**Pool-competition underwater vehicle**

**Who needs it and why**
- A university student team enters an autonomous underwater vehicle in pool competitions.
- It must find a gate by camera, pass it at a steady depth, turn, move sideways and surface, without a tether.
- The team writes its own control software and mends the vehicle at the poolside. One is built a year.

**Size and handling**
- No more than 750 mm long, 510 mm wide and 350 mm high, trailing items included, to fit the travel crate.
- No more than 18 kg ready to dive.
- One person lifts it out by whichever handhold comes first, with the whole weight on it.

**In the water**
- Chlorinated fresh water, pools to 4 m deep, IP68.
- 0.5 m/s on a level run, with the camera within 10 degrees of level.
- 0.6 hours per charge.

**Safety and service**
- A diver stops all thrust from above with one movement. The vehicle then floats up by itself, at least 1 per cent light.
- The crew sees status lights, and any water inside, without opening it.
- Opening it to change batteries takes under 5 minutes.

**Must fit**
- The team's stock of ready-made ducted thrusters: 96 mm across, 50 N ahead and 40 N astern, 25 A at full power, each with its own cable and a pad of four M3 threads on a 19 mm circle. How many are used, and where, is open.
- The team's chargers, for a 14.8 V drive supply.

**Cost**
- Aim: 4,000 dollars for materials and bought parts, thrusters included. No tooling that a single vehicle must pay for.

## Design

**What the pool asks**

The hull is designed for 5 m, a metre beyond the brief: 0.05 MPa outside. The structure has two load cases: 50 N of thrust at any duct, and 160 N when the vehicle hangs from one hand.

**1. Six thrusters; pitch is left to weight**

Surge, sway, yaw, heave and roll need control. Four thrusters stand level at the corners, canted 45 degrees, and two stand upright amidships. With two of the corner units running astern, surge reaches 2 × (50 + 40) × 0.707 = 127 N. A square layout of six would push hard enough too, but its two sideways thrusters, at bow and stern, would stand before the camera and the hatch. Eight would control pitch too, but add two thrusters, two controllers and two sealed cable entries. The cost aim decides for six.

**2. Pitch sets the usable thrust**

The corner thrusters push 42 mm above the centre of buoyancy. With the centre of mass 36 mm below that centre, the righting stiffness is 160 N × 0.036 m = 5.8 N m/rad; I use 5.6. The flat hull works against it: an estimated 3.4 N m/rad at 0.6 m/s, and 2.4 at 0.5 m/s. The software therefore holds surge to 15 N and heave to 20 N.

- Each corner thruster needs 15 / (4 × 0.707) = 5.3 N and has at least 40 N.
- Each heave thruster needs 10 N and has at least 40 N.
- Torque is highest in a heave thruster running astern: about 0.5 × 10 / 40 = 0.13 N m, against 0.35 N m rated. The propeller is driven directly, in the thruster's own water-lubricated bushes.

**3. The ballast hangs deep**

Five stainless blocks of 76 × 40 × 25 mm weigh 0.6 kg each. They are bolted in a channel 130 mm deep, with their middles 14 mm above its feet. Bolted flat under the cage they would sit about 103 mm higher and raise the centre of mass by 3.0 × 103 / 16 = 19 mm. Their own buoyancy would rise with them, so about 3.0 N m/rad is left, less than the hull's overturning at 0.6 m/s. The blocks slide in slots for trim. Lead would be smaller, but needs a coating in a public pool. The vehicle also stands on this rail.

**4. A clear box, not a tube**

A tube carries pressure better. Round a tray assembly 172 mm wide and 95 mm high it needs a bore of nearly 200 mm. At 210 mm outside it would stand about 387 mm high on the same rail, over the limit, and its extra 2 litres or so would need as much more ballast.

The box is 220 × 140 mm and 449 mm long, in acrylic sheet, so lamps and leaks show and the camera looks through the half-round nose. Taken as a long strip with free-turning edges, the roof bears 0.75 × 0.05 × (204 / 10)² = 16 MPa. Lasting stress crazes acrylic, so I add corner strips, tray guides and an internal rib; the estimate is then about 6 MPa, still to be tested.

**5. One hatch carries every connection**

All cables enter through the 12 mm hatch, and the tray is screwed to it through a bent heat spreader. Hatch, cables and electronics slide out together, so no thruster plug is needed inside. The hatch O-ring is 3.5 mm in a 2.7 mm groove: 23 per cent squeeze. Twelve M4 screws hold it in bonded inserts. Latches would be quicker, but press unevenly on a long rectangular seal.

**6. A cage screwed up round the hull**

Acrylic should not carry thrusters. Two 8 mm side frames in 6061 have M4 threads in their edges. Four 3 mm straps join them, and two bands hold the nose. The hull lies on rubber, under sponge that the closing cage squeezes by 1 mm. A rubber buffer on the lower rear bar presses the hull forward into its bands.

**7. Mounts that survive being handles**

- Corner brackets are 5 mm bent 5052. At 160 N the foot sees about 58 MPa in bending and 39 MPa in twist, together about 90 MPa against a yield of 193 MPa.
- Heave plates, 4 mm, see about 44 MPa. Their two screws are reached from outside, below the duct.
- The upper rear bar sees about 43 MPa in a level lift. Hung from it, the vehicle swings nose down and bends the bar mostly over its 8 mm side: at most 93 MPa, even without the stay, against a yield of 276 MPa.

**8. Power and the stop**

At a mean 12 A, 0.6 h takes 7.2 Ah from a 14.8 V, 10 Ah pack. A separate 11.1 V pack feeds the computer, so a stop does not crash it. The rocker on top breaks the contactor's coil circuit, which needs only thin wire; switching the motor current itself would need a large sealed switch. Six motors could draw 150 A, so the software holds the total under 80 A, behind a 100 A fuse.

Thruster cables run along the cage and hang in tied loops at the stern. Untied, they let the tray come 460 mm out. Each core is bared and potted separately in its fitting, so nothing creeps along the cable.

**Making one vehicle**

- Straps, bands, links, brackets, heave plates, rail, spreader and tray: laser-cut 5052, bent or rolled where needed.
- Side frames: laser-cut 6061, drilled and tapped. Rear bars and spacers: sawn 6061. Hatch angle: sawn 6063.
- Ballast blocks: sawn 316. Stay: laser-cut and bent 316.
- Pads, liners and mats: laser-cut rubber and sponge.
- Hull plates: routed acrylic with rebates that locate each other. Nose: bent hot, then milled.
- Cable fittings: turned 6061, anodised.
- Cradle, stops, plug holder and camera stand: printed PETG. Switch box: printed PA12, sealed.
- Control board: etched FR4, with three status lamps soldered on; its other parts aren't drawn.
- Bought: thrusters, batteries, a charger for the 11.1 V pack, controllers, computer, camera, sensors, status lamps, switchgear, relief valve, seals and screws.

**Assembly and service**

1. Anneal the hull's parts, cement them, anneal the hull again and bond its inserts.
2. Pot the cables; screw the spreader to the bare hatch, then fit the ports through both; build the tray onto it.
3. Join rail and lower straps, lay in the hull, and close the cage.
4. Add the thrusters and tie their cables.
5. Slide in the tray, tighten the hatch, and fit stay and rear bars.
6. Draw a vacuum of 0.35 bar, then trim in shallow water.

To change batteries, unscrew the relief valve's core, cut the tie round the cable loops, remove six screws at the stay and bars and twelve at the hatch, and unplug the leak probes as the tray comes out.

**Check against the brief**

- **Size:** met. 457 mm wide, 317 mm high, under 690 mm long with the loops.
- **Mass, 18 kg:** to be weighed. Trimmed to float, I estimate 16 kg; going by the hull's size alone gives 14 kg, 2 kg too little.
- **Lifting by any handhold:** metal mounts and upper rear bar met; the threads in the thrusters' plastic, the nose bands and the switch box are to be tested; the side frames, straps, lower rear bar and ballast rail are still to be worked out as handholds. Missed for the cable loops and hatch fittings, which must not be used as handles: before release a guard, not drawn yet, must keep hands off both and itself bear the 160 N. Still to be worked out are its openings, since the stern thrusters blow through the loops, and its hold on the cage: a hand at its rear end, about 0.17 m behind the bars, loads it with 160 × 0.17 = 27 N m. Size, mass, trim and the time for a battery change are to be checked again with it on.
- **4 m and IP68:** to be tested in water. The vacuum test equals only about 3.6 m.
- **Chlorinated water:** not shown. The cage is bare aluminium with stainless screws and ballast, a pairing that can pit the aluminium; anodising it or insulating the joints has to be settled before release.
- **0.5 m/s within 10 degrees:** to be tested. With 3 degrees nose-up trim: (10.4 × 0.042 − 5.6 × 0.052) / (5.6 − 2.4) = 0.045 rad, about 3 degrees nose down.
- **0.6 h:** to be tested; it uses 72 per cent of the pack at the estimated current.
- **Stop from above:** met by the rocker on top. If the contactor welds, the control board has to hold the motor pulses off instead.
- **Floats up, 1 per cent light:** to be tested; trimmed for 1.5 per cent.
- **Lights and leaks visible:** water met, through the clear hull. Three lamps on the control board, for drive, batteries and leaks, show through the roof. They sit about 20 mm ahead of the front strap, which would hide them from above; how well they are read from the poolside in daylight is to be tested.
- **Opening under 5 minutes:** to be timed; I estimate three for eighteen screws.
- **Thrusters and 14.8 V supply:** met. The 11.1 V pack comes with a three-cell charger of its own, as one set for 14.8 V would overcharge it.
- **Cost:** not costed. Six thrusters rather than eight, sheet parts, the cemented box and printed holders serve it. The limit on tooling is missed in one point: the nose needs a simple bending form. Before release the buyer must allow that form, or the nose must be cemented from flat plates, whose seams under pressure and view for the camera are still to be worked out; the drawing still has the nose that needs the form.

The main trade-off is passive pitch. Most of the thrust stays unused, and a fast climb could put the nose more than 20 degrees down, so the software eases surge beyond 15 degrees. The flat hull also rules out deep water.

design.py (build123d, millimetres) builds the pieces and their assembly, and ends with product, the parts list, where each made piece names the folder of its shop programs. Part 1 of 3:

FILE: design.py
"""Six-thruster autonomous underwater vehicle: x to starboard, y forward from the stern, z up from the ballast rail."""

import math

from build123d import *


# Holes for metric screws (ISO 273 medium), pitches, and pilots for tapping screws
CLEAR = {2.2: 2.4, 3: 3.4, 4: 4.5, 5: 5.5}
PITCH = {3: 0.5, 4: 0.7, 5: 0.8, 6: 1, 10: 1}
PILOT, SMALL_PILOT = 2.3, 1.8
CLINCH_HOLE, CLINCH_D, CLINCH_H, CLINCH_SHANK = 5.4, 7.9, 2, 0.9  # M4 self-clinching nut

# Cage
WIDTH = 240
SHEET = 3
FRAME_T, FRAME_CORNER = 8, 3
FRAME_H = 150  # deep enough for the hull to float the ballast that it needs
FRAME_X = (WIDTH - FRAME_T) / 2
RAIL_W, RAIL_H, RAIL_R = 140, 130, 4
FRAME_Z0 = RAIL_H + SHEET
FRAME_Z1 = FRAME_Z0 + FRAME_H
MID_Z = FRAME_Z0 + FRAME_H / 2
TOP_Z = FRAME_Z1 + SHEET
NOSE_Y = 400
RAKE_Y, RAKE_Z = 58, FRAME_Z1 - 63
POST_Y, POST_W = 236, 60  # abreast of the centre of buoyancy
WINDOWS, WINDOW_Z0, WINDOW_Z1, WINDOW_R = ((100, POST_Y - POST_W / 2), (POST_Y + POST_W / 2, 393)), FRAME_Z0 + 24, FRAME_Z1 - 22, 25
EDGE_TAP, EDGE_DRILL = 11, 14
STRAP_W, STRAP_PITCH, STRAP_CORNER = 56, 36, 2
REAR_STRAP_Y, FRONT_STRAP_Y = 70, 338
LOWER_STRAP_Y = 88
SPARE_D, REAR_SPARE, FRONT_SPARE = 5, (105, -7), (-97, -2)
SPARE_SLOT, SPARE_SLOT_L, SPARE_SLOT_W = (99, -3), 18, 3
BAND_X, BAND_W = 100, 22
BAND_Y = FRONT_STRAP_Y + STRAP_W / 2
LINK_L, LINK_T, LINK_ACROSS, LINK_ALONG = 34, 5, 10, 20
BAR_T, BAR_H, BAR_SCREW_DROP = 8, 14, 2
BAR_ZS = (FRAME_Z1 - BAR_H / 2, FRAME_Z1 - 54)
STAY_W, STAY_T, STAY_R, STAY_DROP, STAY_Y, STAY_END = 8, 3, 3, 14, 57, 5
GAP, SIDE_GAP = 5, 2  # between cage and hull, filled by rubber
PAD_X, PAD_L, PAD_W = 64, 36, 24
TOP_PAD_T, SIDE_PAD_T = GAP + 1, SIDE_GAP + 1  # firm sponge, squeezed as the cage is screwed up round the hull
SIDE_PADS = ((REAR_STRAP_Y, FRAME_Z1 - 35), (420, FRAME_Z1 - 41))  # all ahead of the flange, out of the hatch's way
LINER_W = 20
BUFFER_W, BUFFER_L, BUFFER_T = 24, 14, 12
RAIL_X, RAIL_END, RAIL_WEB, RAIL_FOOT, RAIL_SLOT = 52, 10, 14, (126, 415), (143, 400)
RAIL_YS = (LOWER_STRAP_Y + 20, FRONT_STRAP_Y + 20)
RAIL_WINDOWS, RAIL_SILL, RAIL_WINDOW_R = ((142, 238), (260, 356)), 28, 12
BALLAST_L, BALLAST_BAR, BALLAST_PITCH, BALLAST_TAP, BALLAST_DRILL, BALLAST_Z = 76, (25, 40), 50, 14, 18, 14
BALLAST_Y, BALLAST_STEP = 270, BALLAST_L + 1
BALLAST_AT = [(s, BALLAST_Y + (k - (n - 1) / 2) * BALLAST_STEP) for s, n in ((-1, 2), (1, 3)) for k in range(n)]  # side and place; the third to starboard weighs against the drive battery
TIE_T, TIE_W, TIE_HEAD = 1.2, 3.6, 4.6
RAIL_TIE_Y, POST_TIE_Z, POST_TIE_PITCH, POST_TIE_D, BAR_TIE_X = 160, FRAME_Z1 - 53, 20, 8, 98
TOP_TIE_Y, TOP_TIE_H = 104, 37  # round the port top rail, in the corner of its window

# Thruster mounts. Pitch is passive: the ballast rights the vehicle with 5.6 N m/rad. The heave thrusters push through the centre of buoyancy, the corner thrusters 42 above it.
# The controller holds surge to 15 N (0.6 m/s, as fast as the vision keeps up) and heave to 20 N. At that speed the flat hull overturns with 3.4 N m/rad (4.8 in ideal flow),
# so the vehicle, trimmed 3 degrees nose up at rest, runs about 10 nose down. Beyond 15 degrees by the inertial sensor, as in a fast climb, the controller eases the surge.
CANT, BRACKET_T, BRACKET_R = 45, 5, 7.5
CORNER_Z, CORNER_YS, REACH = FRAME_Z1 - 37, (444, 49), 15  # the middle of each corner pad: height, along the cage, out from it
WING_DROP, WING_TOP, WING_BACK, WING_OUT, WING_CORNER = 27, 14, 14, 42, 4
FOOT_FROM, FOOT_TO, FOOT_H, FOOT_HOLES, FOOT_DROP = 16, 51, 30, (23, 43), 21
WEB_Z = CORNER_Z - WING_DROP - BRACKET_T
HEAVE_Y, HEAVE_Z, HEAVE_T = POST_Y, FRAME_Z1 - 96, 4
SPACER, SPACER_T = 30, 8
HEAVE_EAR, HEAVE_EAR_H, HEAVE_EAR_DROP, HEAD_ROOM = 24, 20, 32, 6.5

# Thruster, along its axis from the duct's mouth toward the tail. It is bought whole, tested and with its cable; its parts are drawn as the supplier builds it.
DUCT_R, DUCT_AFT_R, DUCT_BORE_R, DUCT_L = 48, 45.5, 39, 44
MOUTH_R, MOUTH_L, BELT_L, BLEND_L, FLARE_R, FLARE_L = 43, 10, 13, 8, 43.5, 11
MOUNT_X, MOUNT_Z, MOUNT_PCD = 49, 27, 19  # the supplier's pad: four M3 on a 19 mm circle
INSERT_D, INSERT_L = 4, 5
SHOE_X, SHOE_W, SHOE_Z0, SHOE_Z1, ARM_SCREW_Z, PLAY = 43.5, 8.8, 2, 13.5, 6.5, 0.3
ARM_BOSS_D, ARM_BOSS_X = 6.4, 36
ARM_FLAT_X = 47.5
ARM_ROWS = ((19, -1, 14, 5), (42, 7.5, 9.6, 5))  # radius, middle, chord, thickness
POD_R, POD_WALL = 20, 2.5
BASE_Z0, BASE_Z1, BASE_WEB = -14, 6, 3
TUBE_D, TUBE_FOOT_D, TUBE_Z1 = 11, 13, 22.5
BUSH_BORE, BUSH_OD, BUSH_L, BUSH_FLANGE, BUSH_T = 5, 7, 5, 11, 1  # the bore as fitted and wet
NOSE_TIP, NOSE_ROUND, NOSE_ROOM, NOSE_SEAT, NOSE_LIP, NOSE_SCREW_Y, NOSE_BOSS_R = -41, -17, 5, 6, 1.5, 14.5, 4.2
STACK_D, STACK_Z0, STACK_L, TEETH, COIL_OVER = 28, 9, 12, 9, 2
LEAD_X, LEAD_D, LEAD_Z0 = 12, 7, -18
RING_OD, RING_ID, RING_Z0, POLES, MAGNET_T, MAGNET_W = 35, 33, 7.5, 12, 2, 6
END_PLAY = 0.1  # at each bush
ROTOR_Z0 = TUBE_Z1 + BUSH_T + END_PLAY
ROTOR_Z1, ROTOR_T, ROTOR_LIP, ROTOR_BOSS_D, ROTOR_BORE = 30, 5, 1, 10, 4
SHAFT_D, SHAFT_Z0, GROOVE_D, GROOVE_W = 4.9, -11.5, 4.2, 3.4
COLLAR_D, COLLAR_L, SET_SCREW_L = 12, 6, 4
COLLAR_Z = -BASE_WEB - BUSH_T - END_PLAY - COLLAR_L / 2
KEY_ANGLE, BREAK = 135, 0.3
PROP_D, PROP_PITCH, BLADES, BLADE_Z, BLADE_EDGE, HUB_Z0, PROP_SCREW_X = 76, 76, 3, 20.5, 0.9, 7, 10
BLADE_ROWS = ((16, 19, 3), (24, 24, 2.7), (31, 29, 2.4), (39, 33, 2))  # radius, chord, thickness
TAIL_Z0, TAIL_ROUND, TAIL_TIP = 33.5, 40, 67
FIN_Z0, FIN_CHORD, FIN_T, FIN_X = 34, 9, 3, 43
CABLE_D, CORE_D = 6, 2  # three cores of 18 AWG

# Hull, for pools to 5 m: there its plates bear 6 MPa and its cemented corners 2. The controller surfaces from deeper than that.
# It is annealed before and after cementing, and tested by a vacuum of 0.35 bar.
WALL, SIDE_WALL, HATCH_T = 10, 8, 12
HULL_W = WIDTH - 2 * (FRAME_T + SIDE_GAP)
HULL_H = FRAME_H - 2 * GAP
FLOOR_Z = MID_Z - HULL_H / 2 + WALL
LAND_T = 8  # what the rebates leave, measured from the outer face: the hull's height doesn't depend on the sheet's thickness
LAND_W, LAND_H = HULL_W - 2 * SIDE_WALL, HULL_H - 2 * LAND_T
SEAL_Y, FLANGE_T, SPIGOT, FLANGE_W, MOUTH_CORNER, MOUTH_LEAD = 33, 17, 3, 21, 8, 0.8
SPIGOT_ROOM = SPIGOT + 0.5  # the spigot's end stays free, so that the flange seats on its shoulder
HATCH_LEAD = 0.6
BOX_Y = SEAL_Y + FLANGE_T
SEAM_Y, RIB_T, RIB_CORNER = FRONT_STRAP_Y, 20, 6
STRIP_W, STRIP_H, STRIP_Y = 20, 10, BOX_Y + SPIGOT_ROOM
STRIP_L = SEAM_Y - RIB_T / 2 - STRIP_Y
OPEN_W, OPEN_H = HULL_W - 2 * FLANGE_W, HULL_H - 2 * FLANGE_W
CORD, GLAND_W, GLAND_DEEP, GLAND_OUT = 3.5, 4.7, 2.7, 4.5  # face seal to ISO 3601-2
BOLT_EDGE, BOLT_ROW = 7, 5
BOLT_X, BOLT_Y = HULL_W / 2 - BOLT_EDGE, HULL_H / 2 - BOLT_EDGE
BOLT_XS = [-BOLT_X + k * 2 * BOLT_X / (BOLT_ROW - 1) for k in range(BOLT_ROW)]
HATCH_BOLTS = [(x, y) for y in (BOLT_Y, -BOLT_Y) for x in BOLT_XS] + [(-BOLT_X, 0), (BOLT_X, 0)]
INSERT_THREAD, FLANGE_INSERT_L, HATCH_INSERT_L, TAP_PAST, DRILL_PAST = 6, 10, 6, 1.5, 3.5  # M4 inserts, screwed and bonded into tapped M6 holes
INSERT_SINK = 0.3  # under the sealing face, so that none can prop the hatch
FLANGE_INSERT_DEEP = FLANGE_INSERT_L + INSERT_SINK
CARRIER_SCREWS = [(x, z) for x in (-72, 72) for z in (-20, 11)]
ANGLE, ANGLE_T = 15, 1.5
PORT_Z, PORT_PITCH, PORT_D = FRAME_Z1 - 36, 20, 10.1  # for M10 x 1 bulkhead penetrators
VENT_Z, POWER_X = MID_Z, 50
PORT_ROW = [(k * PORT_PITCH, PORT_Z - MID_Z) for k in range(-4, 5)]
PORTS = PORT_ROW + [(x, VENT_Z - MID_Z) for x in (0, POWER_X)]
SEAT_D, SEAT_DEEP = 15.2, 1.15  # the port O-rings lie in the hatch, not in the heads
PORT_RING, PORT_CORD, PORT_NUT_FLATS, PORT_NUT_T = 12, 1.5, 14, 5
HEAD_D, HEAD_L, HEAD_FLATS, FLAT_L, HEAD_CHAMFER = 18, 14, 16, 10, 0.8
STEM_D, STEM_L, STEM_THREAD, STEM_BORE, WELL_D, WELL_L = 10, 20, 14, 6.5, 12, 9
JACKET_IN, CORE_PCD = 12, 2.8
BARB_D, BARB_L, BARB_RIDGE, BARB_GRIP, SENSOR_TAIL = 7, 10, 0.35, 0.3, 6
VENT_D, VENT_L = 15, 8
DIAL_D, DIAL_L, DIAL_GRIP, POWER_TAIL_D, POWER_TAIL = 17, 10, 6, 8, 14
BULB_L, BULB_D, BULB_OFF, BULB_OUT, BULB_WALL = 44, 24, 7, 22, 1

# Kill switch
SWITCH_AT = (-63, 66)
BOX_L, BOX_W, BOX_H, BOX_WALL, BOX_LID, BOX_CORNER = 66, 40, 23, 3, 2, 3
ROCKER_X, ROOM_L = -4, 34
BOX_SCREWS, BOX_SINK = (-27, 27), 4
BOX_LUG_X, BOX_LUG = 20, (8, 1.5, 12)
SLEEVE_D, SLEEVE_L, SLEEVE_Z, SLEEVE_BORE, SLEEVE_HOLE = 8, 14, 6.5, 5.6, 7.7  # the sleeve is squeezed on the cable and in the wall
POT_Z, JACKET_END = 11.5, -10
FILL_PORTS, FILL_PILOT, FILL_SINK, FILL_WAY_D, FILL_WAY_Z = ((20, -11), (20, 11)), 3.3, (8.2, 2.5), 3, 14  # from below
KILL_L, KILL_W, KILL_RIM, KILL_CUT_L, KILL_CUT_W, KILL_DEPTH, KILL_TILT = 21, 24, 2, 19.2, 22, 12.5, 10
KILL_TABS, KILL_TAB_W, KILL_TAB_L = ((0, -5.5), (0, 5.5), (7, -5.5), (7, 5.5)), 4.8, 7.5
KILL_CORES = [((s * (CORE_D + 1) / 2, JACKET_END), (x - (CORE_D + 1) / 2, y)) for s, (x, y) in zip((-1, 1), KILL_TABS[1::2])]  # from the jacket's end to the tabs
BOOT_L, BOOT_W, BOOT_H, BOOT_WALL, BOOT_BRIM = 26, 29, 7.5, 0.8, 2

# Tray and what it carries
TRAY_W, TRAY_H, TRAY_T, TRAY_R, TRAY_Y0, TRAY_Y1, TRAY_RAKE = 172, 9, 1.5, 1.5, 42, 437, (2.5, 10)
DECK_Z = FLOOR_Z + 22
TRAY_Z0 = DECK_Z - TRAY_T
GUIDE_H, GUIDE_DEEP, GUIDE_SLOT, GUIDE_LEAD = 30, 5.5, TRAY_H + 0.6, 2.5
SPREADER_W, SPREADER_FOOT_W, SPREADER_L, SPREADER_H, SPREADER_FLARE = 176, 161, 90, PORT_Z + 9 - DECK_Z, (10, 35)
SPREADER_T, SPREADER_R, SPREADER_CORNER, SPREADER_PORT_D = 2, 2, 6, 10.5
SPREADER_SCREWS = [(x, 52) for x in (-70, -28, 28, 70)]
ESC, ESC_Y, ESC_PITCH = (25, 45, 9), 83, 27
ESC_XS = [(k - 2.5) * ESC_PITCH for k in range(6)]
BUS_YS, BUS_WS, BUS_H, BUS_PITCH, BUS_STUD_X, BUS_SCREW_X = (116, 132), (12, 16), 10, 20, 64, 75  # minus, plus
BUS_XS = [(k - 2.5) * BUS_PITCH for k in range(6)]
BUS_HEAD, FOOT_T, BLADE_FUSE, BLADE_OFF = 6, 4, (11, 4, 9), 4
DRIVE_PACK, DRIVE_AT, DRIVE_TIES = (36, 160, 65), (-59, 330), (280, 370)
LOGIC_PACK, LOGIC_AT, LOGIC_TIES = (27, 168, 45), (63.5, 249), (190, 255, 310)
PACK_TIE_W, TIE_SLOT, MAT_T = 4.8, (2.5, 7), 1
PACK_Z = DECK_Z + MAT_T
STOP, STOP_SCREW_X, STOP_PILOT = (22, 9, 20), 6, 10
PLUG, PLUG_AT, PLUG_Z, PLUG_POLES = (56, 13, 27), (-14, 150), DECK_Z + 33, (6.5, 20.5)
HOLDER, HOLDER_AT, HOLDER_SCREW_X = (20, 18, 48), (PLUG_AT[0] + PLUG[0] / 4, PLUG_AT[1]), 15  # holds the half that stays aboard
FUSE, FUSE_AT, FUSE_POLES = (24, 44, 20), (-31, 184), (-15, 15)
RELAY, RELAY_AT, RELAY_POLES = (28, 40, 42), (-32, 227), ((7, 9), (-7, -4))
AMMETER, AMMETER_AT, AMMETER_POLES = (14, 36, 10), (-BUS_STUD_X, 185), (-12, 12)
SENSE_FUSE, SENSE_FUSE_ATS, SENSE_FUSE_POLES = (11, 24, 12), ((-11.5, 265), (-23.5, 265)), (-9, 9)  # in the pack's and the busbar's lead to the board
EAR, EAR_PITCH, STUD_D, STUD_H = 10, 18, 7, 6
COMPUTER, COMPUTER_AT, COMPUTER_HOLES = (58, 83, 1.6), (17, 208), (52, 76)
COOLER, COOLER_AT, COOLER_FINS = (40, 40, 26), (-4, 4), 8
CRADLE_WALL, CRADLE_FLOOR, CRADLE_H, CRADLE_BOSS, CRADLE_PLAY = 2, 2, 26, 9, 0.4
SOCKET, SOCKET_XS, SOCKET_YS, SOCKET_ZS = (14, 13, 15), (-15.5, 0, 15.5), (-33, 35), (4, 11)
USB, USB_GRIP = (12, 8, 4.5), (15, 14, 8)  # USB-A
TAIL_D, TAIL_Y, TAIL_H = 6, 9, 10  # where the lead leaves an angled plug
INLET, INLET_BLOCK, INLET_AXIS, INLET_MOUTH, INLET_X = (9, 14.5, 11), 3.5, 6.5, 6.4, SOCKET_XS[2]  # the computer's DC socket
BARREL_D, BARREL_BORE, BARREL_L, DC_GRIP_D, DC_GRIP_L = 5.5, 2.5, 9.5, 8, 14  # DC plug 5.5 x 2.5, centre plus
CONVERTER, CONVERTER_AT = (44, 18, 12), (17, 268)
BOARD, BOARD_AT, BOARD_OFF, BOARD_HOLE_D, BOARD_CORNER, STANDOFF_L = (76, 106, 1.6), (4, 328), 13, 3.2, 3, 15  # its middle lies BOARD_OFF ahead of its origin
BOARD_Z = DECK_Z + STANDOFF_L
LAMP, LAMP_ATS = (5, 5, 1.6), ((11, 60), (18, 60), (25, 60))  # on the board, ahead of the front strap, which would hide them
SOCKETS = {"switch": (-32, -18), "coil": (-32, -6), "battery": (30, 46), "power": (30, -1), "converter": (30, -19), "serial": (12, -9),
           "depth": (-19, 34), "attitude": (-3, 34), "leak": (12, 34), "rail": (-15.5, 48.5), "current": (-3, 48.5), "heat": (9, 48.5), **{k: ((k - 2.5) * 9, -34) for k in range(6)}}
IMU, IMU_AT = (22, 16, 5), (62, 400)
CAMERA_Y, CAMERA, CAMERA_HOLES, LENS_D, LENS_L = 421, (32, 32, 1.6), 28, 14, 22
STAND_W, STAND_FOOT, STAND_H, STAND_T, STAND_WINDOW, STAND_SCREW_X = 64, 22, MID_Z + 23 - DECK_Z, 6, 20, 24
DRYER, DRYER_AT = (32, 17, 56), (-62, 428.5)
PROBE, PROBE_YS = (150, 8, 3), (60, 321, 356)  # across the floor at both ends, and in the nose
PROBE_PLUG, PROBE_PLUG_AT, GROMMET_AT = (10, 24, 5), (50, 76), (56, 372)
GROMMET_HOLE, GROMMET_BORE, GROMMET_D, GROMMET_LIP = 6, 4, 9, 1.5

UP = (Align.CENTER, Align.CENTER, Align.MIN)
DOWN = (Align.CENTER, Align.CENTER, Align.MAX)
SIDES = (-1, 1)
SIN, COS = math.sin(math.radians(CANT)), math.cos(math.radians(CANT))
WING_ROOT = ((BRACKET_T + BRACKET_R) * (1 + COS) - REACH) / SIN  # where the wing's bend meets the edge of the web


def outline(*corners, plane=Plane.XY):
    """A polygon of (x, y) corners; (x, y, r) rounds one."""
    with BuildSketch(plane) as sketch:
        Polygon(*[c[:2] for c in corners], align=None)
        for x, y, r in (c for c in corners if len(c) == 3):
            fillet(sketch.vertices().sort_by_distance((x, y, 0))[0], r)
    return sketch.sketch


def four(across, along):
    return [(i * across / 2, j * along / 2) for i in SIDES for j in SIDES]


def mount_holes(x, y):
    return [(x + i * MOUNT_PCD / 2, y + j * MOUNT_PCD / 2) for i, j in ((-1, 0), (1, 0), (0, -1), (0, 1))]


def ears(size):
    return [(-size[0] / 2 - EAR / 2, s * EAR_PITCH / 2) for s in SIDES]


def shifted(at, points):
    return [(at[0] + x, at[1] + y) for x, y in points]


STRAP_SCREWS = [(y + s * STRAP_PITCH / 2, z) for z, ys in ((FRAME_Z1, (REAR_STRAP_Y, FRONT_STRAP_Y)), (FRAME_Z0, (LOWER_STRAP_Y, FRONT_STRAP_Y))) for y in ys for s in SIDES]
BRACKET_SCREWS = [(y - end * along, WEB_Z - FOOT_DROP) for y, end in zip(CORNER_YS, (1, -1)) for along in FOOT_HOLES]
HEAVE_EARS = [(s * HEAVE_EAR, -HEAVE_EAR_DROP) for s in SIDES]
FRAME_SCREWS = BRACKET_SCREWS + shifted((HEAVE_Y, HEAVE_Z), HEAVE_EARS)
LINK_HOLES = [(s * BAND_X + i * LINK_ACROSS / 2, (STRAP_W - LINK_ALONG) / 2) for s in SIDES for i in SIDES]
STAND_SCREWS = [(s * STAND_SCREW_X, -(STAND_FOOT + STAND_T) / 2) for s in SIDES]
SENSE_FUSE_EAR = (0, (SENSE_FUSE[1] + EAR) / 2)
BUS_SCREWS = [[(s * BUS_SCREW_X, y) for s in SIDES] for y in BUS_YS]
MODULE_SCREWS = [*BUS_SCREWS[0], *BUS_SCREWS[1], *shifted(FUSE_AT, ears(FUSE)), *shifted(RELAY_AT, ears(RELAY)), *shifted(AMMETER_AT, ears(AMMETER)),
                 *shifted(HOLDER_AT, [(s * HOLDER_SCREW_X, 0) for s in SIDES]), *shifted((0, CAMERA_Y), STAND_SCREWS), *shifted(SENSE_FUSE_EAR, SENSE_FUSE_ATS)]
COMPUTER_SCREWS = shifted(COMPUTER_AT, four(*COMPUTER_HOLES))
BOARD_HOLES = shifted((0, BOARD_OFF), four(BOARD[0] - 10, BOARD[1] - 10))
STANDOFFS = shifted(BOARD_AT, BOARD_HOLES)
STOPS = [(at[0], at[1] + s * ((size[1] + STOP[1]) / 2 + PLAY)) for size, at in ((DRIVE_PACK, DRIVE_AT), (LOGIC_PACK, LOGIC_AT)) for s in SIDES]
STOP_SCREWS = [(x + s * STOP_SCREW_X, y) for x, y in STOPS for s in SIDES]
CORES = [(CORE_PCD / 2 * math.cos(math.radians(a)), CORE_PCD / 2 * math.sin(math.radians(a))) for a in (210, 90, 330)]


# ---------------------------------------------------------------- cage

def frame_blank():
    """The side frame as the laser cuts it: x along the vehicle, y up."""
    with BuildSketch() as sketch:
        add(outline((BAR_T, FRAME_Z1), (BAR_T, RAKE_Z, FRAME_CORNER), (RAKE_Y, FRAME_Z0, FRAME_CORNER), (NOSE_Y, FRAME_Z0), (NOSE_Y, FRAME_Z1)))
        with Locations((NOSE_Y, MID_Z)):
            Circle(FRAME_H / 2)
        for start, end in WINDOWS:
            with Locations(((start + end) / 2, (WINDOW_Z0 + WINDOW_Z1) / 2)):
                RectangleRounded(end - start, WINDOW_Z1 - WINDOW_Z0, WINDOW_R, mode=Mode.SUBTRACT)
        with Locations(*[(HEAVE_Y, POST_TIE_Z + s * POST_TIE_PITCH / 2) for s in SIDES]):
            Circle(POST_TIE_D / 2, mode=Mode.SUBTRACT)
    return sketch.sketch


FRAME_EDGE_HOLES = [((y, z, 0), (0, -1 if z == FRAME_Z1 else 1, 0)) for y, z in STRAP_SCREWS] + [((BAR_T, z, 0), (1, 0, 0)) for z in BAR_ZS]


def make_side_frame():
    with BuildPart() as frame:
        extrude(frame_blank(), amount=FRAME_T / 2, both=True)
        with Locations(*mount_holes(HEAVE_Y, HEAVE_Z)):
            Hole(HEAD_ROOM / 2)  # for the heads of the heave thruster's screws
        with Locations(*FRAME_SCREWS):
            Hole(5 / 2)
        with Locations(*[Plane(at, z_dir=way) for at, way in FRAME_EDGE_HOLES]):
            Cylinder(4 / 2, EDGE_TAP, align=UP, mode=Mode.SUBTRACT)
            Cylinder((4 - PITCH[4]) / 2, EDGE_DRILL, align=UP, mode=Mode.SUBTRACT)
    return frame.part


def strap_blank(holes=(), clinched=()):
    with BuildSketch() as sketch:
        RectangleRounded(WIDTH, STRAP_W, STRAP_CORNER)
        with Locations(*four(2 * FRAME_X, STRAP_PITCH), *holes):
            Circle(CLEAR[4] / 2, mode=Mode.SUBTRACT)
        for at in clinched:
            with Locations(at):
                Circle(CLINCH_HOLE / 2, mode=Mode.SUBTRACT)
    return sketch.sketch


def make_rear_strap():
    with BuildPart() as strap:
        extrude(strap_blank(), amount=SHEET)
        with Locations((0, STAY_Y - REAR_STRAP_Y), *[(SWITCH_AT[0] + x, SWITCH_AT[1] - REAR_STRAP_Y) for x in BOX_SCREWS]):
            Hole(CLEAR[3] / 2)
        with Locations(REAR_SPARE):
            Hole(SPARE_D / 2)
    return strap.part


def make_front_strap():
    with BuildPart() as strap:
        extrude(strap_blank(clinched=LINK_HOLES), amount=SHEET)
        with BuildSketch():
            with Locations(FRONT_SPARE):
                Circle(SPARE_D / 2)
            with Locations(SPARE_SLOT):
                SlotOverall(SPARE_SLOT_L, SPARE_SLOT_W, rotation=90)
        extrude(amount=SHEET, mode=Mode.SUBTRACT)
    return strap.part


def make_lower_rear_strap():
    with BuildPart() as strap:
        extrude(strap_blank([(s * RAIL_X, RAIL_YS[0] - LOWER_STRAP_Y) for s in SIDES]), amount=SHEET)
    return strap.part


def make_lower_front_strap():
    with BuildPart() as strap:
        extrude(strap_blank([(s * RAIL_X, RAIL_YS[1] - FRONT_STRAP_Y) for s in SIDES], LINK_HOLES), amount=SHEET)
    return strap.part


def hoop(radius, thickness, leg):
    """A half ring about the x axis, open toward -y, with two straight legs."""
    with BuildSketch(Plane.YZ) as sketch:
        for r, mode in ((radius + thickness, Mode.ADD), (radius, Mode.SUBTRACT)):
            with BuildLine():
                ThreePointArc((0, -r), (r, 0), (0, r))
                Polyline((0, r), (-leg, r), (-leg, -r), (0, -r))
            make_face(mode=mode)
    return sketch.sketch


def make_nose_band():
    with BuildPart() as band:
        extrude(hoop(FRAME_H / 2, SHEET, NOSE_Y - BAND_Y), amount=BAND_W / 2, both=True)
        with Locations(*[(s * LINK_ACROSS / 2, BAND_Y + LINK_ALONG / 2 - NOSE_Y) for s in SIDES]):
            Hole(CLINCH_HOLE / 2)
    return band.part


LINER_LEG = NOSE_Y - BAND_Y - LINK_ALONG


def make_band_liner():
    with BuildPart() as liner:
        extrude(hoop(HULL_H / 2, GAP, LINER_LEG), amount=LINER_W / 2, both=True)
    return liner.part


def make_band_link():
    with BuildPart() as link:
        with BuildSketch():
            RectangleRounded(BAND_W, LINK_L, FRAME_CORNER)
            with Locations(*four(LINK_ACROSS, LINK_ALONG)):
                Circle(CLEAR[4] / 2, mode=Mode.SUBTRACT)
        extrude(amount=LINK_T)
    return link.part


BAR_HOLES = [((s * FRAME_X, 0), 4) for s in SIDES]
STAY_HOLE = ((0, -BAR_SCREW_DROP), 3)


def rear_bar(holes):
    with BuildPart() as bar:
        Box(WIDTH, BAR_H, BAR_T, align=UP)
        for at, size in holes:
            with Locations(at):
                Hole(CLEAR[size] / 2)
    return bar.part


def make_upper_rear_bar():
    return rear_bar([*BAR_HOLES, STAY_HOLE])


def make_lower_rear_bar():
    return rear_bar(BAR_HOLES)


def make_buffer():
    """Drawn as cut. It presses on the hatch, and so keeps the hull's nose in its bands."""
    with BuildPart() as buffer:
        Box(BUFFER_W, BUFFER_L, BUFFER_T, align=UP)
    return buffer.part


STAY_L = STAY_Y + STAY_END - BAR_T


def make_stay():
    """Ties the upper rear bar to the rear strap."""
    with BuildPart() as stay:
        extrude(outline((0, -STAY_DROP), (STAY_T, -STAY_DROP), (STAY_T, -STAY_T, STAY_R), (STAY_L, -STAY_T), (STAY_L, 0), (0, 0, STAY_R + STAY_T), plane=Plane.YZ), amount=STAY_W / 2, both=True)
        with Locations((0, STAY_Y - BAR_T, 0), Plane.XZ.shift_origin((0, 0, -BAR_H / 2 - BAR_SCREW_DROP))):
            Hole(3 / 2, STAY_T)
    return stay.part


def pad(thickness):
    with BuildPart() as sheet:
        with BuildSketch():
            RectangleRounded(PAD_L, PAD_W, FRAME_CORNER)
        extrude(amount=thickness)
    return sheet.part


def make_hull_pad():
    return pad(GAP)


def make_top_pad():
    return pad(TOP_PAD_T)


def make_side_pad():
    return pad(SIDE_PAD_T)


RAIL_TOP = (RAIL_YS[0] - RAIL_END, RAIL_YS[1] + RAIL_END)


def rail_leg():
    """The corners of a leg below its bend, along the vehicle and up from the floor."""
    knee = RAIL_H - RAIL_END
    return [(RAIL_TOP[0], knee), (RAIL_FOOT[0], 0, RAIL_WINDOW_R), (RAIL_FOOT[1], 0, RAIL_R), (RAIL_FOOT[1], RAIL_SILL, RAIL_WINDOW_R), (RAIL_TOP[1], knee)]


def rail_leg_openings():
    with BuildSketch() as sketch:
        for start, end in RAIL_WINDOWS:
            with Locations(((start + end) / 2, RAIL_SILL)):
                RectangleRounded(end - start, RAIL_H - RAIL_SILL - RAIL_WEB - SHEET, RAIL_WINDOW_R, align=(Align.CENTER, Align.MIN))
        with Locations((sum(RAIL_SLOT) / 2, BALLAST_Z)):
            SlotCenterToCenter(RAIL_SLOT[1] - RAIL_SLOT[0], CLEAR[5])  # the blocks slide in it, to trim the vehicle level
    return sketch.sketch


def rail_back_openings():
    with BuildSketch() as sketch:
        with Locations((0, sum(RAIL_YS) / 2)):
            RectangleRounded(RAIL_W - 2 * RAIL_WEB - 2 * SHEET, RAIL_YS[1] - RAIL_YS[0] - 2 * RAIL_END, RAIL_WINDOW_R)
        with Locations(*[(s * RAIL_X, y) for s in SIDES for y in RAIL_YS]):
            Circle(CLEAR[4] / 2)
    return sketch.sketch


def make_ballast_rail():
    """A channel, edge-on to the flow. It carries the ballast deep, which is all that keeps the vehicle level in pitch."""
    half = [(RAIL_W / 2 - SHEET, RAIL_H - SHEET, RAIL_R), (RAIL_W / 2 - SHEET, 0), (RAIL_W / 2, 0), (RAIL_W / 2, RAIL_H, RAIL_R + SHEET)]
    with BuildPart() as rail:
        extrude(outline(*half, *[(-x, *rest) for x, *rest in half[::-1]], plane=Plane.XZ), amount=RAIL_FOOT[1], dir=(0, 1, 0))
        extrude(outline((RAIL_TOP[0], RAIL_H), *rail_leg(), (RAIL_TOP[1], RAIL_H), plane=Plane.YZ), amount=RAIL_W, both=True, mode=Mode.INTERSECT)
        extrude(Plane.YZ * rail_leg_openings(), amount=RAIL_W, both=True, mode=Mode.SUBTRACT)
        extrude(rail_back_openings(), amount=RAIL_H, dir=(0, 0, 1), mode=Mode.SUBTRACT)
    return rail.part


BALLAST_HOLES = [(s * BALLAST_PITCH / 2, 0) for s in SIDES]


def make_ballast_block():
    """Five of them leave the vehicle 1.5 % light, with its centre of buoyancy 36 above its centre of mass."""
    with BuildPart() as block:
        Box(BALLAST_L, *BALLAST_BAR, align=DOWN)
        with Locations(*BALLAST_HOLES):
            Hole(5 / 2, BALLAST_TAP)
            Hole((5 - PITCH[5]) / 2, BALLAST_DRILL)
    return block.part


def on_wing(along, back=0):
    """A point of the bracket's plan: along the thruster's axis from the middle of its pad, and back from the pad."""
    return (REACH + along * SIN - back * COS, along * COS + back * SIN)


def web_corners():
    bend = BRACKET_T + BRACKET_R
    return [on_wing(WING_ROOT, bend), on_wing(WING_OUT, bend), (bend + BRACKET_T, FOOT_TO), (bend, FOOT_TO)]


def wing_corners():
    """The wing above its bend: along the thruster's axis, and up from the pad's middle."""
    root = BRACKET_R - WING_DROP
    return [(WING_ROOT, root), (WING_OUT, root), (WING_OUT, -MOUNT_PCD / 2, WING_CORNER), (WING_BACK, WING_TOP, WING_CORNER), (-WING_BACK, WING_TOP, WING_CORNER), (-WING_BACK, -MOUNT_PCD / 2, WING_CORNER)]


def make_corner_bracket():
    """A level web, with a foot bent down on the side frame and a wing bent up under the thruster's pad."""
    bend = BRACKET_T + BRACKET_R
    wing = Plane((REACH, 0, BRACKET_T + WING_DROP), x_dir=(SIN, COS, 0), z_dir=(COS, -SIN, 0))
    with BuildPart() as bracket:
        extrude(outline(*web_corners()), amount=BRACKET_T)
        with BuildSketch(Plane((*on_wing(WING_ROOT, bend), bend), x_dir=(COS, -SIN, 0), z_dir=(-SIN, -COS, 0))):
            Circle(bend)
            Circle(BRACKET_R, mode=Mode.SUBTRACT)
            Rectangle(bend, bend, align=(Align.MIN, Align.MAX), mode=Mode.INTERSECT)
        extrude(amount=WING_ROOT - WING_OUT)
        extrude(outline(*wing_corners(), plane=wing), amount=-BRACKET_T)
        with BuildSketch(Plane((bend, FOOT_FROM, -BRACKET_R), x_dir=(1, 0, 0), z_dir=(0, -1, 0))):
            Circle(bend)
            Circle(BRACKET_R, mode=Mode.SUBTRACT)
            Rectangle(bend, bend, align=(Align.MAX, Align.MIN), mode=Mode.INTERSECT)
        extrude(amount=FOOT_FROM - FOOT_TO)
        extrude(outline((FOOT_FROM, -BRACKET_R), (FOOT_FROM, -FOOT_H, WING_CORNER), (FOOT_TO, -FOOT_H, WING_CORNER), (FOOT_TO, -BRACKET_R), plane=Plane.YZ), amount=BRACKET_T)
        with Locations(wing), Locations(*mount_holes(0, 0)):
            Hole(CLEAR[3] / 2, BRACKET_T)
        with Locations(Plane.YZ), Locations(*[(y, -FOOT_DROP) for y in FOOT_HOLES]):
            Hole(CLEAR[5] / 2, BRACKET_T)
    return bracket.part


def make_mirrored_bracket():
    other_hand = make_corner_bracket()
    with BuildPart() as bracket:
        add(other_hand)
        mirror(about=Plane.XZ, mode=Mode.REPLACE)
    return bracket.part


def make_heave_plate():
    """Its two screws lie below the duct and beside the tail cone, so the thruster comes off while the hull stays in the cage."""
    end, half, r = HEAVE_EAR + HEAVE_EAR_H / 2, SPACER / 2, WING_CORNER
    low, high = (-HEAVE_EAR_DROP + s * HEAVE_EAR_H / 2 for s in SIDES)
    side = [(end, low, r), (end, high, r), (half, -half, r), (half, half)]
    with BuildPart() as plate:
        extrude(outline(*side, *[(-x, *rest) for x, *rest in side[::-1]]), amount=HEAVE_T)
        with Locations(*mount_holes(0, 0)):
            Hole(CLEAR[3] / 2)
        with Locations(*HEAVE_EARS):
            Hole(CLEAR[5] / 2)
    return plate.part


def make_heave_spacer():
    with BuildPart() as spacer:
        Box(SPACER, SPACER, SPACER_T, align=UP)
        with Locations(*mount_holes(0, 0)):
            Hole(CLEAR[3] / 2)
    return spacer.part


# ---------------------------------------------------------------- thruster

def make_duct():
    """Kort nozzle with the mounting pad toward +x."""
    section = outline((DUCT_BORE_R, MOUTH_L, 20), (MOUTH_R, 0, 3), (DUCT_R, 0, 2.5), (DUCT_R, BELT_L, 10), (DUCT_AFT_R, BELT_L + BLEND_L, 10),
                      (DUCT_AFT_R, DUCT_L, 1), (FLARE_R, DUCT_L, 1), (DUCT_BORE_R, DUCT_L - FLARE_L, 20), plane=Plane.XZ)
    half = [(ARM_SCREW_Z, SHOE_Z0, 4), (ARM_SCREW_Z, BELT_L + 2, 4), (MOUNT_PCD - 1, MOUNT_Z, 6)]
    pad = outline((0, MOUNT_Z + MOUNT_PCD - 1, 6), *[(-y, z, r) for y, z, r in half[::-1]], *half, plane=Plane.YZ.offset(MOUNT_X))
    with BuildPart() as duct:
        extrude(pad, amount=DUCT_BORE_R - MOUNT_X)
        Cylinder(DUCT_AFT_R - 0.8, DUCT_L, align=UP, mode=Mode.SUBTRACT)
        revolve(section, Axis.Z)
        with Locations(Plane.YZ.offset(MOUNT_X)):
            with Locations(*mount_holes(0, MOUNT_Z)):
                Hole(INSERT_D / 2, INSERT_L + 1.2)
            with Locations((0, MOUNT_Z)):
                Box(7, 7, 0.8, rotation=(0, 0, 45), mode=Mode.SUBTRACT)
        with PolarLocations(ARM_FLAT_X, 3, 90, 270):
            Box(DUCT_R, DUCT_R, DUCT_L, align=(Align.MIN, Align.CENTER, Align.MIN), mode=Mode.SUBTRACT)  # a flat round each arm's screw
        with PolarLocations(0, 4):
            with Locations((SHOE_X, 0, SHOE_Z1)):
                Box(SHOE_X, SHOE_W + 2 * PLAY, SHOE_Z1, align=(Align.MAX, Align.CENTER, Align.MAX), mode=Mode.SUBTRACT)
            with Locations(Location((MOUNT_X, 0, ARM_SCREW_Z), (0, 90, 0))):
                CounterSinkHole(3.3 / 2, 3 + MOUNT_X - ARM_FLAT_X, MOUNT_X - SHOE_X, 90)
        with PolarLocations(0, 4, 45), Locations((FIN_X, 0, FIN_Z0)):
            Box(FIN_X, FIN_T + 2 * PLAY, DUCT_L, align=(Align.MAX, Align.CENTER, Align.MIN), mode=Mode.SUBTRACT)
    return duct.part


def make_motor_base():
    """Four streamlined arms round the bearing tube; the cable leaves toward +x."""
    with BuildPart(mode=Mode.PRIVATE) as arm:
        for r, middle, chord, thick in ARM_ROWS:
            with BuildSketch(Plane.YZ.offset(r)), Locations((0, middle)):
                Ellipse(thick / 2, chord / 2)
        loft()
        extrude(outline((DUCT_BORE_R, SHOE_Z1), (DUCT_BORE_R, MOUTH_L), (ARM_ROWS[1][0], SHOE_Z0), (SHOE_X, SHOE_Z0), (SHOE_X, SHOE_Z1), plane=Plane.XZ), amount=SHOE_W / 2, both=True)
        with BuildSketch(Plane.XY.offset(ARM_SCREW_Z)):
            with Locations((ARM_BOSS_X, 0)):
                Ellipse(ARM_BOSS_D, ARM_BOSS_D / 2)
                Rectangle(SHOE_X - ARM_BOSS_X, ARM_BOSS_D, align=(Align.MIN, Align.CENTER))
            Rectangle(2 * SHOE_X, ARM_BOSS_D, align=(Align.CENTER, Align.MIN), mode=Mode.INTERSECT)
        revolve(axis=Axis((0, 0, ARM_SCREW_Z), (1, 0, 0)))
        with Locations(Location((SHOE_X, 0, ARM_SCREW_Z), (0, 90, 0))):
            Hole(PILOT / 2, 9)
    inner = POD_R - POD_WALL
    with BuildPart() as base:
        revolve(outline((BUSH_OD / 2, -BASE_WEB), (6.5, -BASE_WEB), (6.5, -BASE_WEB - 2), (8, -BASE_WEB - 2), (8, -BASE_WEB), (inner, -BASE_WEB), (inner, BASE_Z0), (POD_R, BASE_Z0),
                        (POD_R, BASE_Z1), (inner, BASE_Z1), (inner, 0), (TUBE_FOOT_D / 2, 0, 1), (TUBE_FOOT_D / 2, STACK_Z0), (TUBE_D / 2, STACK_Z0),
                        (TUBE_D / 2, TUBE_Z1 - BREAK), (TUBE_D / 2 - BREAK, TUBE_Z1), (BUSH_OD / 2, TUBE_Z1), plane=Plane.XZ), Axis.Z)
        with PolarLocations(0, 4):
            add(arm.part)
        with Locations(*[(0, s * NOSE_SCREW_Y, BASE_Z0) for s in SIDES]):
            Cylinder(NOSE_BOSS_R, -BASE_Z0 - BASE_WEB, align=UP)
            Cylinder(PILOT / 2, 9, align=UP, mode=Mode.SUBTRACT)
        with Locations((LEAD_X, 0)):
            Hole(LEAD_D / 2 + PLAY)
        with Locations(Location((POD_R, 0, BASE_Z0), (0, 90, 0))):
            Hole(CABLE_D / 2 + PLAY, 4)
        with Locations(Rot(0, 0, KEY_ANGLE) * Location((POD_R, 0, COLLAR_Z), (0, 90, 0))):
            Hole(CLEAR[3] / 2, 4)  # for the key of the collar's set screw
    return base.part


def make_nose_cone():
    lip = POD_R - POD_WALL - PLAY
    room = lip - 1.3
    with BuildPart() as cone:
        with BuildSketch(Plane.XZ):
            with BuildLine():
                Polyline((0, NOSE_TIP), (0, BASE_Z0 - NOSE_ROOM), (room, BASE_Z0 - NOSE_ROOM), (room, BASE_Z0 + NOSE_LIP), (lip, BASE_Z0 + NOSE_LIP), (lip, BASE_Z0), (POD_R, BASE_Z0), (POD_R, NOSE_ROUND))
                TangentArc((POD_R, NOSE_ROUND), (0, NOSE_TIP), tangent=(0, -1))
            make_face()
        revolve(axis=Axis.Z)
        with Locations(*[(0, s * NOSE_SCREW_Y, BASE_Z0) for s in SIDES]):
            Cylinder(NOSE_BOSS_R, NOSE_SEAT, align=DOWN)
            Cylinder(NOSE_BOSS_R + PLAY, NOSE_LIP, align=UP, mode=Mode.SUBTRACT)
        with Locations(*[Location((0, s * NOSE_SCREW_Y, NOSE_TIP), (180, 0, 0)) for s in SIDES]):
            CounterBoreHole(3.2 / 2, 6.2 / 2, BASE_Z0 - NOSE_SEAT - NOSE_TIP)
        with Locations(Location((POD_R, 0, BASE_Z0), (0, 90, 0))):
            Hole(CABLE_D / 2 + PLAY, 5)
    return cone.part


def make_tail_cone():
    inner = POD_R - POD_WALL
    with BuildPart(mode=Mode.PRIVATE) as fin:
        with BuildSketch(Plane.YZ.offset(inner + 0.5)), Locations((0, FIN_Z0 + FIN_CHORD / 2)):
            Ellipse(FIN_T / 2 - 0.1, FIN_CHORD / 2 - 0.1)
        extrude(amount=FIN_X - inner - 1)
        extrude(outline((DUCT_BORE_R + 0.5, FIN_Z0), (FIN_X - PLAY, FIN_Z0), (FIN_X - PLAY, FIN_Z0 + FIN_CHORD), (FIN_X - 1, FIN_Z0 + FIN_CHORD), plane=Plane.XZ), amount=FIN_T / 2, both=True)
    with BuildPart() as cone:
        with BuildSketch(Plane.XZ):
            with BuildLine():
                Polyline((POD_R, TAIL_ROUND), (POD_R, TAIL_Z0), (inner, TAIL_Z0), (inner, TAIL_ROUND), (0, TAIL_ROUND + inner), (0, TAIL_TIP))
                Spline((POD_R, TAIL_ROUND), (13, 55), (3.5, TAIL_TIP - 1.5), (0, TAIL_TIP), tangents=((0, 1), (-1, 0)))
            make_face()
        revolve(axis=Axis.Z)
        with PolarLocations(0, 4, 45):
            add(fin.part)
    return cone.part


def propeller(hand):
    with BuildPart(mode=Mode.PRIVATE) as blade:
        for r, chord, thick in BLADE_ROWS:
            angle = hand * math.degrees(math.atan(PROP_PITCH / (2 * math.pi * r)))
            with BuildSketch(Plane(Plane.YZ.offset(r).location * Location((0, BLADE_Z), angle))):
                with BuildLine():  # a lens, which pulls both ways
                    for s in SIDES:
                        ThreePointArc((-s * chord / 2, s * BLADE_EDGE / 2), (0, s * thick / 2), (s * chord / 2, s * BLADE_EDGE / 2))
                        Line((s * chord / 2, s * BLADE_EDGE / 2), (s * chord / 2, -s * BLADE_EDGE / 2))
                make_face()
        loft()
        Cylinder(PROP_D / 2, DUCT_L, align=UP, mode=Mode.INTERSECT)
    with BuildPart() as prop:
        with Locations((0, 0, HUB_Z0)):
            Cylinder(POD_R, ROTOR_Z1 + POD_WALL - HUB_Z0, align=UP, rotation=(0, 0, 180 / BLADES))
        with PolarLocations(0, BLADES):
            add(blade.part)
        revolve(outline((0, HUB_Z0), (RING_OD / 2 + 0.8, HUB_Z0), (RING_OD / 2 + PLAY, HUB_Z0 + 1), (RING_OD / 2 + PLAY, ROTOR_Z1), (0, ROTOR_Z1), plane=Plane.XZ), Axis.Z, mode=Mode.SUBTRACT)
        with Locations(*[(s * PROP_SCREW_X, 0) for s in SIDES]):
            Hole(CLEAR[3] / 2)
    return prop.part


def make_right_hand_propeller():
    return propeller(1)


def make_left_hand_propeller():
    return propeller(-1)


ROTOR_PROFILE = [(ROTOR_BOSS_D / 2, ROTOR_Z0), (ROTOR_BOSS_D / 2, ROTOR_Z1 - ROTOR_T), (RING_ID / 2 - BREAK, ROTOR_Z1 - ROTOR_T), (RING_ID / 2, ROTOR_Z1 - ROTOR_T + BREAK),
                 (RING_ID / 2, ROTOR_Z1 - ROTOR_LIP), (RING_OD / 2, ROTOR_Z1 - ROTOR_LIP), (RING_OD / 2, ROTOR_Z1)]


def make_rotor_base():
    with BuildPart() as base:
        revolve(outline((ROTOR_BORE / 2, ROTOR_Z0 + BREAK), (ROTOR_BORE / 2 + BREAK, ROTOR_Z0), *ROTOR_PROFILE, (ROTOR_BORE / 2, ROTOR_Z1), plane=Plane.XZ), Axis.Z)
        with Locations(*[(s * PROP_SCREW_X, 0) for s in SIDES]):
            Hole(3 / 2)
    return base.part


def make_shaft():
    r, seat = SHAFT_D / 2, ROTOR_BORE / 2
    with BuildPart() as shaft:
        revolve(outline((0, SHAFT_Z0), (r - BREAK, SHAFT_Z0), (r, SHAFT_Z0 + BREAK), (r, ROTOR_Z0), (seat, ROTOR_Z0), (seat, ROTOR_Z1 - BREAK), (seat - BREAK, ROTOR_Z1), (0, ROTOR_Z1), plane=Plane.XZ), Axis.Z)
        with BuildSketch(Plane.XZ), Locations((GROOVE_D / 2, COLLAR_Z)):
            Rectangle(1, GROOVE_W, align=(Align.MIN, Align.CENTER))  # the set screw's tip lies in it
        revolve(axis=Axis.Z, mode=Mode.SUBTRACT)
    return shaft.part


def make_collar():
    with BuildPart() as collar:
        Cylinder(COLLAR_D / 2, COLLAR_L)
        Hole(BUSH_BORE / 2)
        chamfer(collar.edges().filter_by(GeomType.CIRCLE).group_by(Axis.Z)[-1], BREAK)
        Cylinder(3 / 2, COLLAR_D, rotation=(0, 90, 0), align=UP, mode=Mode.SUBTRACT)
    return collar.part

def make_stator():
    """Nine wound teeth under epoxy. Their three leads pass the base's web; beyond it they are spliced to the cable, which lies radially, and potted."""
    with BuildPart() as stator:
        with BuildSketch(Plane.XY.offset(STACK_Z0)):
            Circle(STACK_D / 2)
            Circle(STACK_D / 2 - 1.2, mode=Mode.SUBTRACT)
            with PolarLocations(STACK_D / 2, TEETH, 180 / TEETH):
                Rectangle(4, 2, mode=Mode.SUBTRACT)
            Circle(TUBE_D / 2 + 2)
            with PolarLocations(10, TEETH):
                Rectangle(6.4, 2.4)
            Circle(TUBE_D / 2 + 0.05, mode=Mode.SUBTRACT)
        extrude(amount=STACK_L)
        with BuildSketch(*[Plane((0, 0, STACK_Z0 + STACK_L / 2)).rotated((0, 0, k * 360 / TEETH)).location * Plane.YZ.offset(8).location for k in range(TEETH)]):
            SlotOverall(STACK_L + 2 * COIL_OVER, 5.2, rotation=90)
        extrude(amount=4.2)
        with Locations((LEAD_X, 0, LEAD_Z0)):
            Cylinder(LEAD_D / 2, STACK_Z0 - 1 - LEAD_Z0, align=UP)
    return stator.part


def make_magnet_ring():
    with BuildPart() as ring:
        with BuildSketch(Plane.XY.offset(RING_Z0)):
            Circle(RING_OD / 2)
            Circle(RING_ID / 2, mode=Mode.SUBTRACT)
        extrude(amount=ROTOR_Z1 - ROTOR_LIP - RING_Z0)
        with PolarLocations(RING_ID / 2 - MAGNET_T, POLES), Locations((0, 0, STACK_Z0)):
            Box(MAGNET_T + 0.2, MAGNET_W, STACK_L, align=(Align.MIN, Align.CENTER, Align.MIN))
    return ring.part


def make_bush():
    """Of a bearing plastic that doesn't swell. Water cools and lubricates it: in air the thruster runs only slowly and for seconds."""
    with BuildPart() as bush:
        revolve(outline((BUSH_BORE / 2, BUSH_T - BUSH_L), (BUSH_OD / 2 - BREAK, BUSH_T - BUSH_L), (BUSH_OD / 2, BUSH_T - BUSH_L + 0.5), (BUSH_OD / 2, 0), (BUSH_FLANGE / 2, 0),
                        (BUSH_FLANGE / 2, BUSH_T), (BUSH_BORE / 2 + BREAK, BUSH_T), (BUSH_BORE / 2, BUSH_T - BREAK), plane=Plane.XZ), Axis.Z)
    return bush.part


# ---------------------------------------------------------------- hull and hatch

def make_hull_panel():
    """Lies on its outer face. The rebate all round takes the sides with their strips, the flange's spigot and the rib."""
    with BuildPart() as panel:
        Box(HULL_W, SEAM_Y - BOX_Y, LAND_T, align=(Align.CENTER, Align.MIN, Align.MIN))
        with Locations((0, SPIGOT_ROOM)):
            Box(LAND_W - 2 * STRIP_W, STRIP_L, WALL, align=(Align.CENTER, Align.MIN, Align.MIN))
    return panel.part


def make_hull_side():
    with BuildPart() as side:
        with BuildSketch():
            Rectangle(NOSE_Y - BOX_Y, LAND_H, align=(Align.MAX, Align.CENTER))
            Circle(LAND_H / 2)
        extrude(amount=SIDE_WALL / 2, both=True)
    return side.part


def make_hull_nose():
    """Formed hot and oversize; its edges and the rebates for the sides and the rib are milled afterwards."""
    leg = NOSE_Y - SEAM_Y
    with BuildPart() as nose:
        extrude(hoop(HULL_H / 2 - WALL, WALL, leg), amount=LAND_W / 2, both=True)
        extrude(hoop(LAND_H / 2, LAND_T, leg), amount=HULL_W / 2, both=True)
        with Locations((0, -leg, 0)):
            Box(HULL_W, RIB_T, LAND_H, mode=Mode.SUBTRACT)
    return nose.part


def make_hull_rib():
    """A ring under the front strap: it props roof and floor, and laps their seams with the nose."""
    with BuildPart() as rib:
        with BuildSketch():
            Rectangle(LAND_W, LAND_H)
            RectangleRounded(OPEN_W, OPEN_H, RIB_CORNER, mode=Mode.SUBTRACT)
        extrude(amount=RIB_T / 2, both=True)
    return rib.part


def make_corner_strip():
    """Widens the joint of roof and side from 8 to 28; at the floor the tray guides do the same."""
    with BuildPart() as strip:
        Box(STRIP_L, STRIP_W, STRIP_H, align=UP)
    return strip.part


def insert_hole(length):
    """A tapped hole, down from z = 0."""
    with BuildPart() as room:
        Cylinder(INSERT_THREAD / 2, length + TAP_PAST, align=DOWN)
        Cylinder((INSERT_THREAD - PITCH[INSERT_THREAD]) / 2, length + DRILL_PAST, align=DOWN)
    return room.part


def make_hatch_flange():
    """Cut from thicker sheet: the spigot's end is faced in the same set-up as the shoulder. The sealing face stays as cast."""
    tapped = insert_hole(FLANGE_INSERT_DEEP)
    with BuildPart() as flange:
        Box(HULL_W, HULL_H, FLANGE_T, align=DOWN)
        Box(LAND_W, LAND_H, FLANGE_T + SPIGOT, align=DOWN)
        with BuildSketch():
            RectangleRounded(OPEN_W, OPEN_H, MOUTH_CORNER)
        extrude(amount=-FLANGE_T - SPIGOT, mode=Mode.SUBTRACT)
        chamfer(flange.faces().sort_by(Axis.Z)[-1].inner_wires()[0].edges(), MOUTH_LEAD)
        with Locations(*HATCH_BOLTS):
            add(tapped, mode=Mode.SUBTRACT)
    return flange.part


def round_mouth(out):
    """Length, height and corner radius of a line that runs so far outside the hull's mouth."""
    return OPEN_W + 2 * out, OPEN_H + 2 * out, MOUTH_CORNER + out


def make_hatch():
    """Cut from thicker sheet: the outer face, on which the ports' heads land, is faced in the same set-up as their seats, so each O-ring is squeezed 20 to 27 %."""
    tapped = insert_hole(HATCH_INSERT_L)
    with BuildPart() as hatch:
        Box(HULL_W, HULL_H, HATCH_T, align=UP)
        chamfer(hatch.edges().group_by(Axis.Z)[0], HATCH_LEAD)
        with BuildSketch():
            RectangleRounded(*round_mouth(GLAND_OUT + GLAND_W / 2))
            RectangleRounded(*round_mouth(GLAND_OUT - GLAND_W / 2), mode=Mode.SUBTRACT)
        extrude(amount=GLAND_DEEP, mode=Mode.SUBTRACT)
        with Locations(*HATCH_BOLTS):
            Hole(CLEAR[4] / 2)
        with Locations(*[(x, y, HATCH_T) for x, y in PORTS]):
            CounterBoreHole(PORT_D / 2, SEAT_D / 2, SEAT_DEEP)
        with Locations(*[Location((x, y, 0), (180, 0, 0)) for x, y in CARRIER_SCREWS]):
            add(tapped, mode=Mode.SUBTRACT)
    return hatch.part


def make_hatch_seal():
    with BuildPart() as seal:
        with BuildSketch(mode=Mode.PRIVATE) as line:
            RectangleRounded(*round_mouth(GLAND_OUT))
        path = line.sketch.wire()
        with BuildSketch(Plane(path @ 0, z_dir=path % 0)):
            Circle(CORD / 2)
        sweep(path=path)
    return seal.part


def make_hatch_angle():
    """Stock angle that guards the hatch's top edge and takes its upper screws."""
    with BuildPart() as angle:
        extrude(outline((0, 0), (ANGLE, 0), (ANGLE, ANGLE_T), (ANGLE_T, ANGLE_T), (ANGLE_T, ANGLE), (0, ANGLE), plane=Plane.YZ), amount=HULL_W / 2, both=True)
        with Locations(*[(x, ANGLE_T + BOLT_EDGE) for x in BOLT_XS]):
            Hole(CLEAR[4] / 2)
    return angle.part


def bulkhead():
    """The body of an M10 x 1 bulkhead fitting: the head stands on z = 0, its flats above and below, where no neighbour is in the spanner's way."""
    with BuildPart() as body:
        revolve(outline((0, -STEM_L), (STEM_D / 2 - HEAD_CHAMFER, -STEM_L), (STEM_D / 2, HEAD_CHAMFER - STEM_L), (STEM_D / 2, 0), (HEAD_D / 2, 0),
                        (HEAD_D / 2, HEAD_L - HEAD_CHAMFER), (HEAD_D / 2 - HEAD_CHAMFER, HEAD_L), (0, HEAD_L), plane=Plane.XZ), Axis.Z)
        with PolarLocations(HEAD_FLATS / 2, 2, 90), Locations((0, 0, HEAD_L)):
            Box(HEAD_D, HEAD_D, FLAT_L, align=(Align.MIN, Align.CENTER, Align.MAX), mode=Mode.SUBTRACT)
    return body.part


def make_blank_plug():
    return bulkhead()


def make_penetrator():
    body = bulkhead()
    with BuildPart() as penetrator:
        add(body)
        with Locations((0, 0, HEAD_L)):
            CounterBoreHole(STEM_BORE / 2, WELL_D / 2, WELL_L)
    return penetrator.part


def make_potting(cores):
    """The jacket ends in it. Beyond, each core is bared and tinned over 8 mm and cast in by itself, so that nothing creeps along the cable."""
    with BuildPart() as potting:
        with Locations((0, 0, HEAD_L)):
            Cylinder(WELL_D / 2 - 0.02, WELL_L, align=DOWN)
            Cylinder(STEM_BORE / 2 - 0.02, HEAD_L + STEM_L, align=DOWN)
            Hole(CABLE_D / 2, JACKET_IN)
        with Locations(*cores):
            Hole(CORE_D / 2)
    return potting.part


def make_depth_sensor():
    body = bulkhead()
    with BuildPart() as sensor:
        add(body)
        Cylinder(BARB_D / 2, HEAD_L + BARB_L, align=UP)
        with Locations((0, 0, HEAD_L + BARB_L)):
            Cone(BARB_D / 2 + BARB_RIDGE, BARB_D / 2 - BARB_RIDGE, BARB_L / 2, align=DOWN)
        Cylinder(BARB_D / 2, STEM_L + SENSOR_TAIL, align=DOWN)
        with Locations((0, 0, HEAD_L + BARB_L)):
            Hole(1.5, BARB_L)
    return sensor.part


def make_vent():
    """A relief valve: it lifts by itself if a cell gasses. Its core unscrews by hand, for the vacuum test and before the hatch is opened."""
    body = bulkhead()
    with BuildPart() as vent:
        add(body)
        Cylinder(VENT_D / 2, HEAD_L + VENT_L, align=UP)
        with PolarLocations(VENT_D / 2, 12), Locations((0, 0, HEAD_L)):
            Cylinder(0.8, VENT_L, align=UP, mode=Mode.SUBTRACT)
    return vent.part


def make_power_switch():
    """Its dial, turned by hand from outside, switches the logic rail, and with it everything else."""
    body = bulkhead()
    with BuildPart() as switch:
        add(body)
        Cylinder(DIAL_D / 2, HEAD_L + DIAL_L, align=UP)
        with PolarLocations(DIAL_GRIP / 2, 2), Locations((0, 0, HEAD_L + DIAL_L)):
            Box(DIAL_D, DIAL_D, DIAL_L - SHEET, align=(Align.MIN, Align.CENTER, Align.MAX), mode=Mode.SUBTRACT)
        Cylinder(POWER_TAIL_D / 2, STEM_L + POWER_TAIL, align=DOWN)
    return switch.part


def make_sensor_bulb():
    """Filled with oil, it passes the pressure on and keeps water and vapour off the sensor."""
    with BuildPart() as bulb:
        for wall, mode in ((0, Mode.ADD), (BULB_WALL, Mode.SUBTRACT)):
            with BuildSketch(Plane.XY.offset(BULB_OUT)), Locations((BULB_OFF, 0)):
                Ellipse(BULB_L / 2 - wall, BULB_D / 2 - wall)
                Rectangle(BULB_L, BULB_D, align=(Align.CENTER, Align.MIN), mode=Mode.INTERSECT)
            revolve(axis=Axis((0, 0, BULB_OUT), (1, 0, 0)), mode=mode)
            Cylinder((BARB_D - BARB_GRIP) / 2 + 2 * (BULB_WALL - wall), BULB_OUT, align=UP, mode=mode)
    return bulb.part


GUIDE_SLOT_Y = DECK_Z - TRAY_H + GUIDE_SLOT / 2 - (MID_Z - LAND_H / 2)
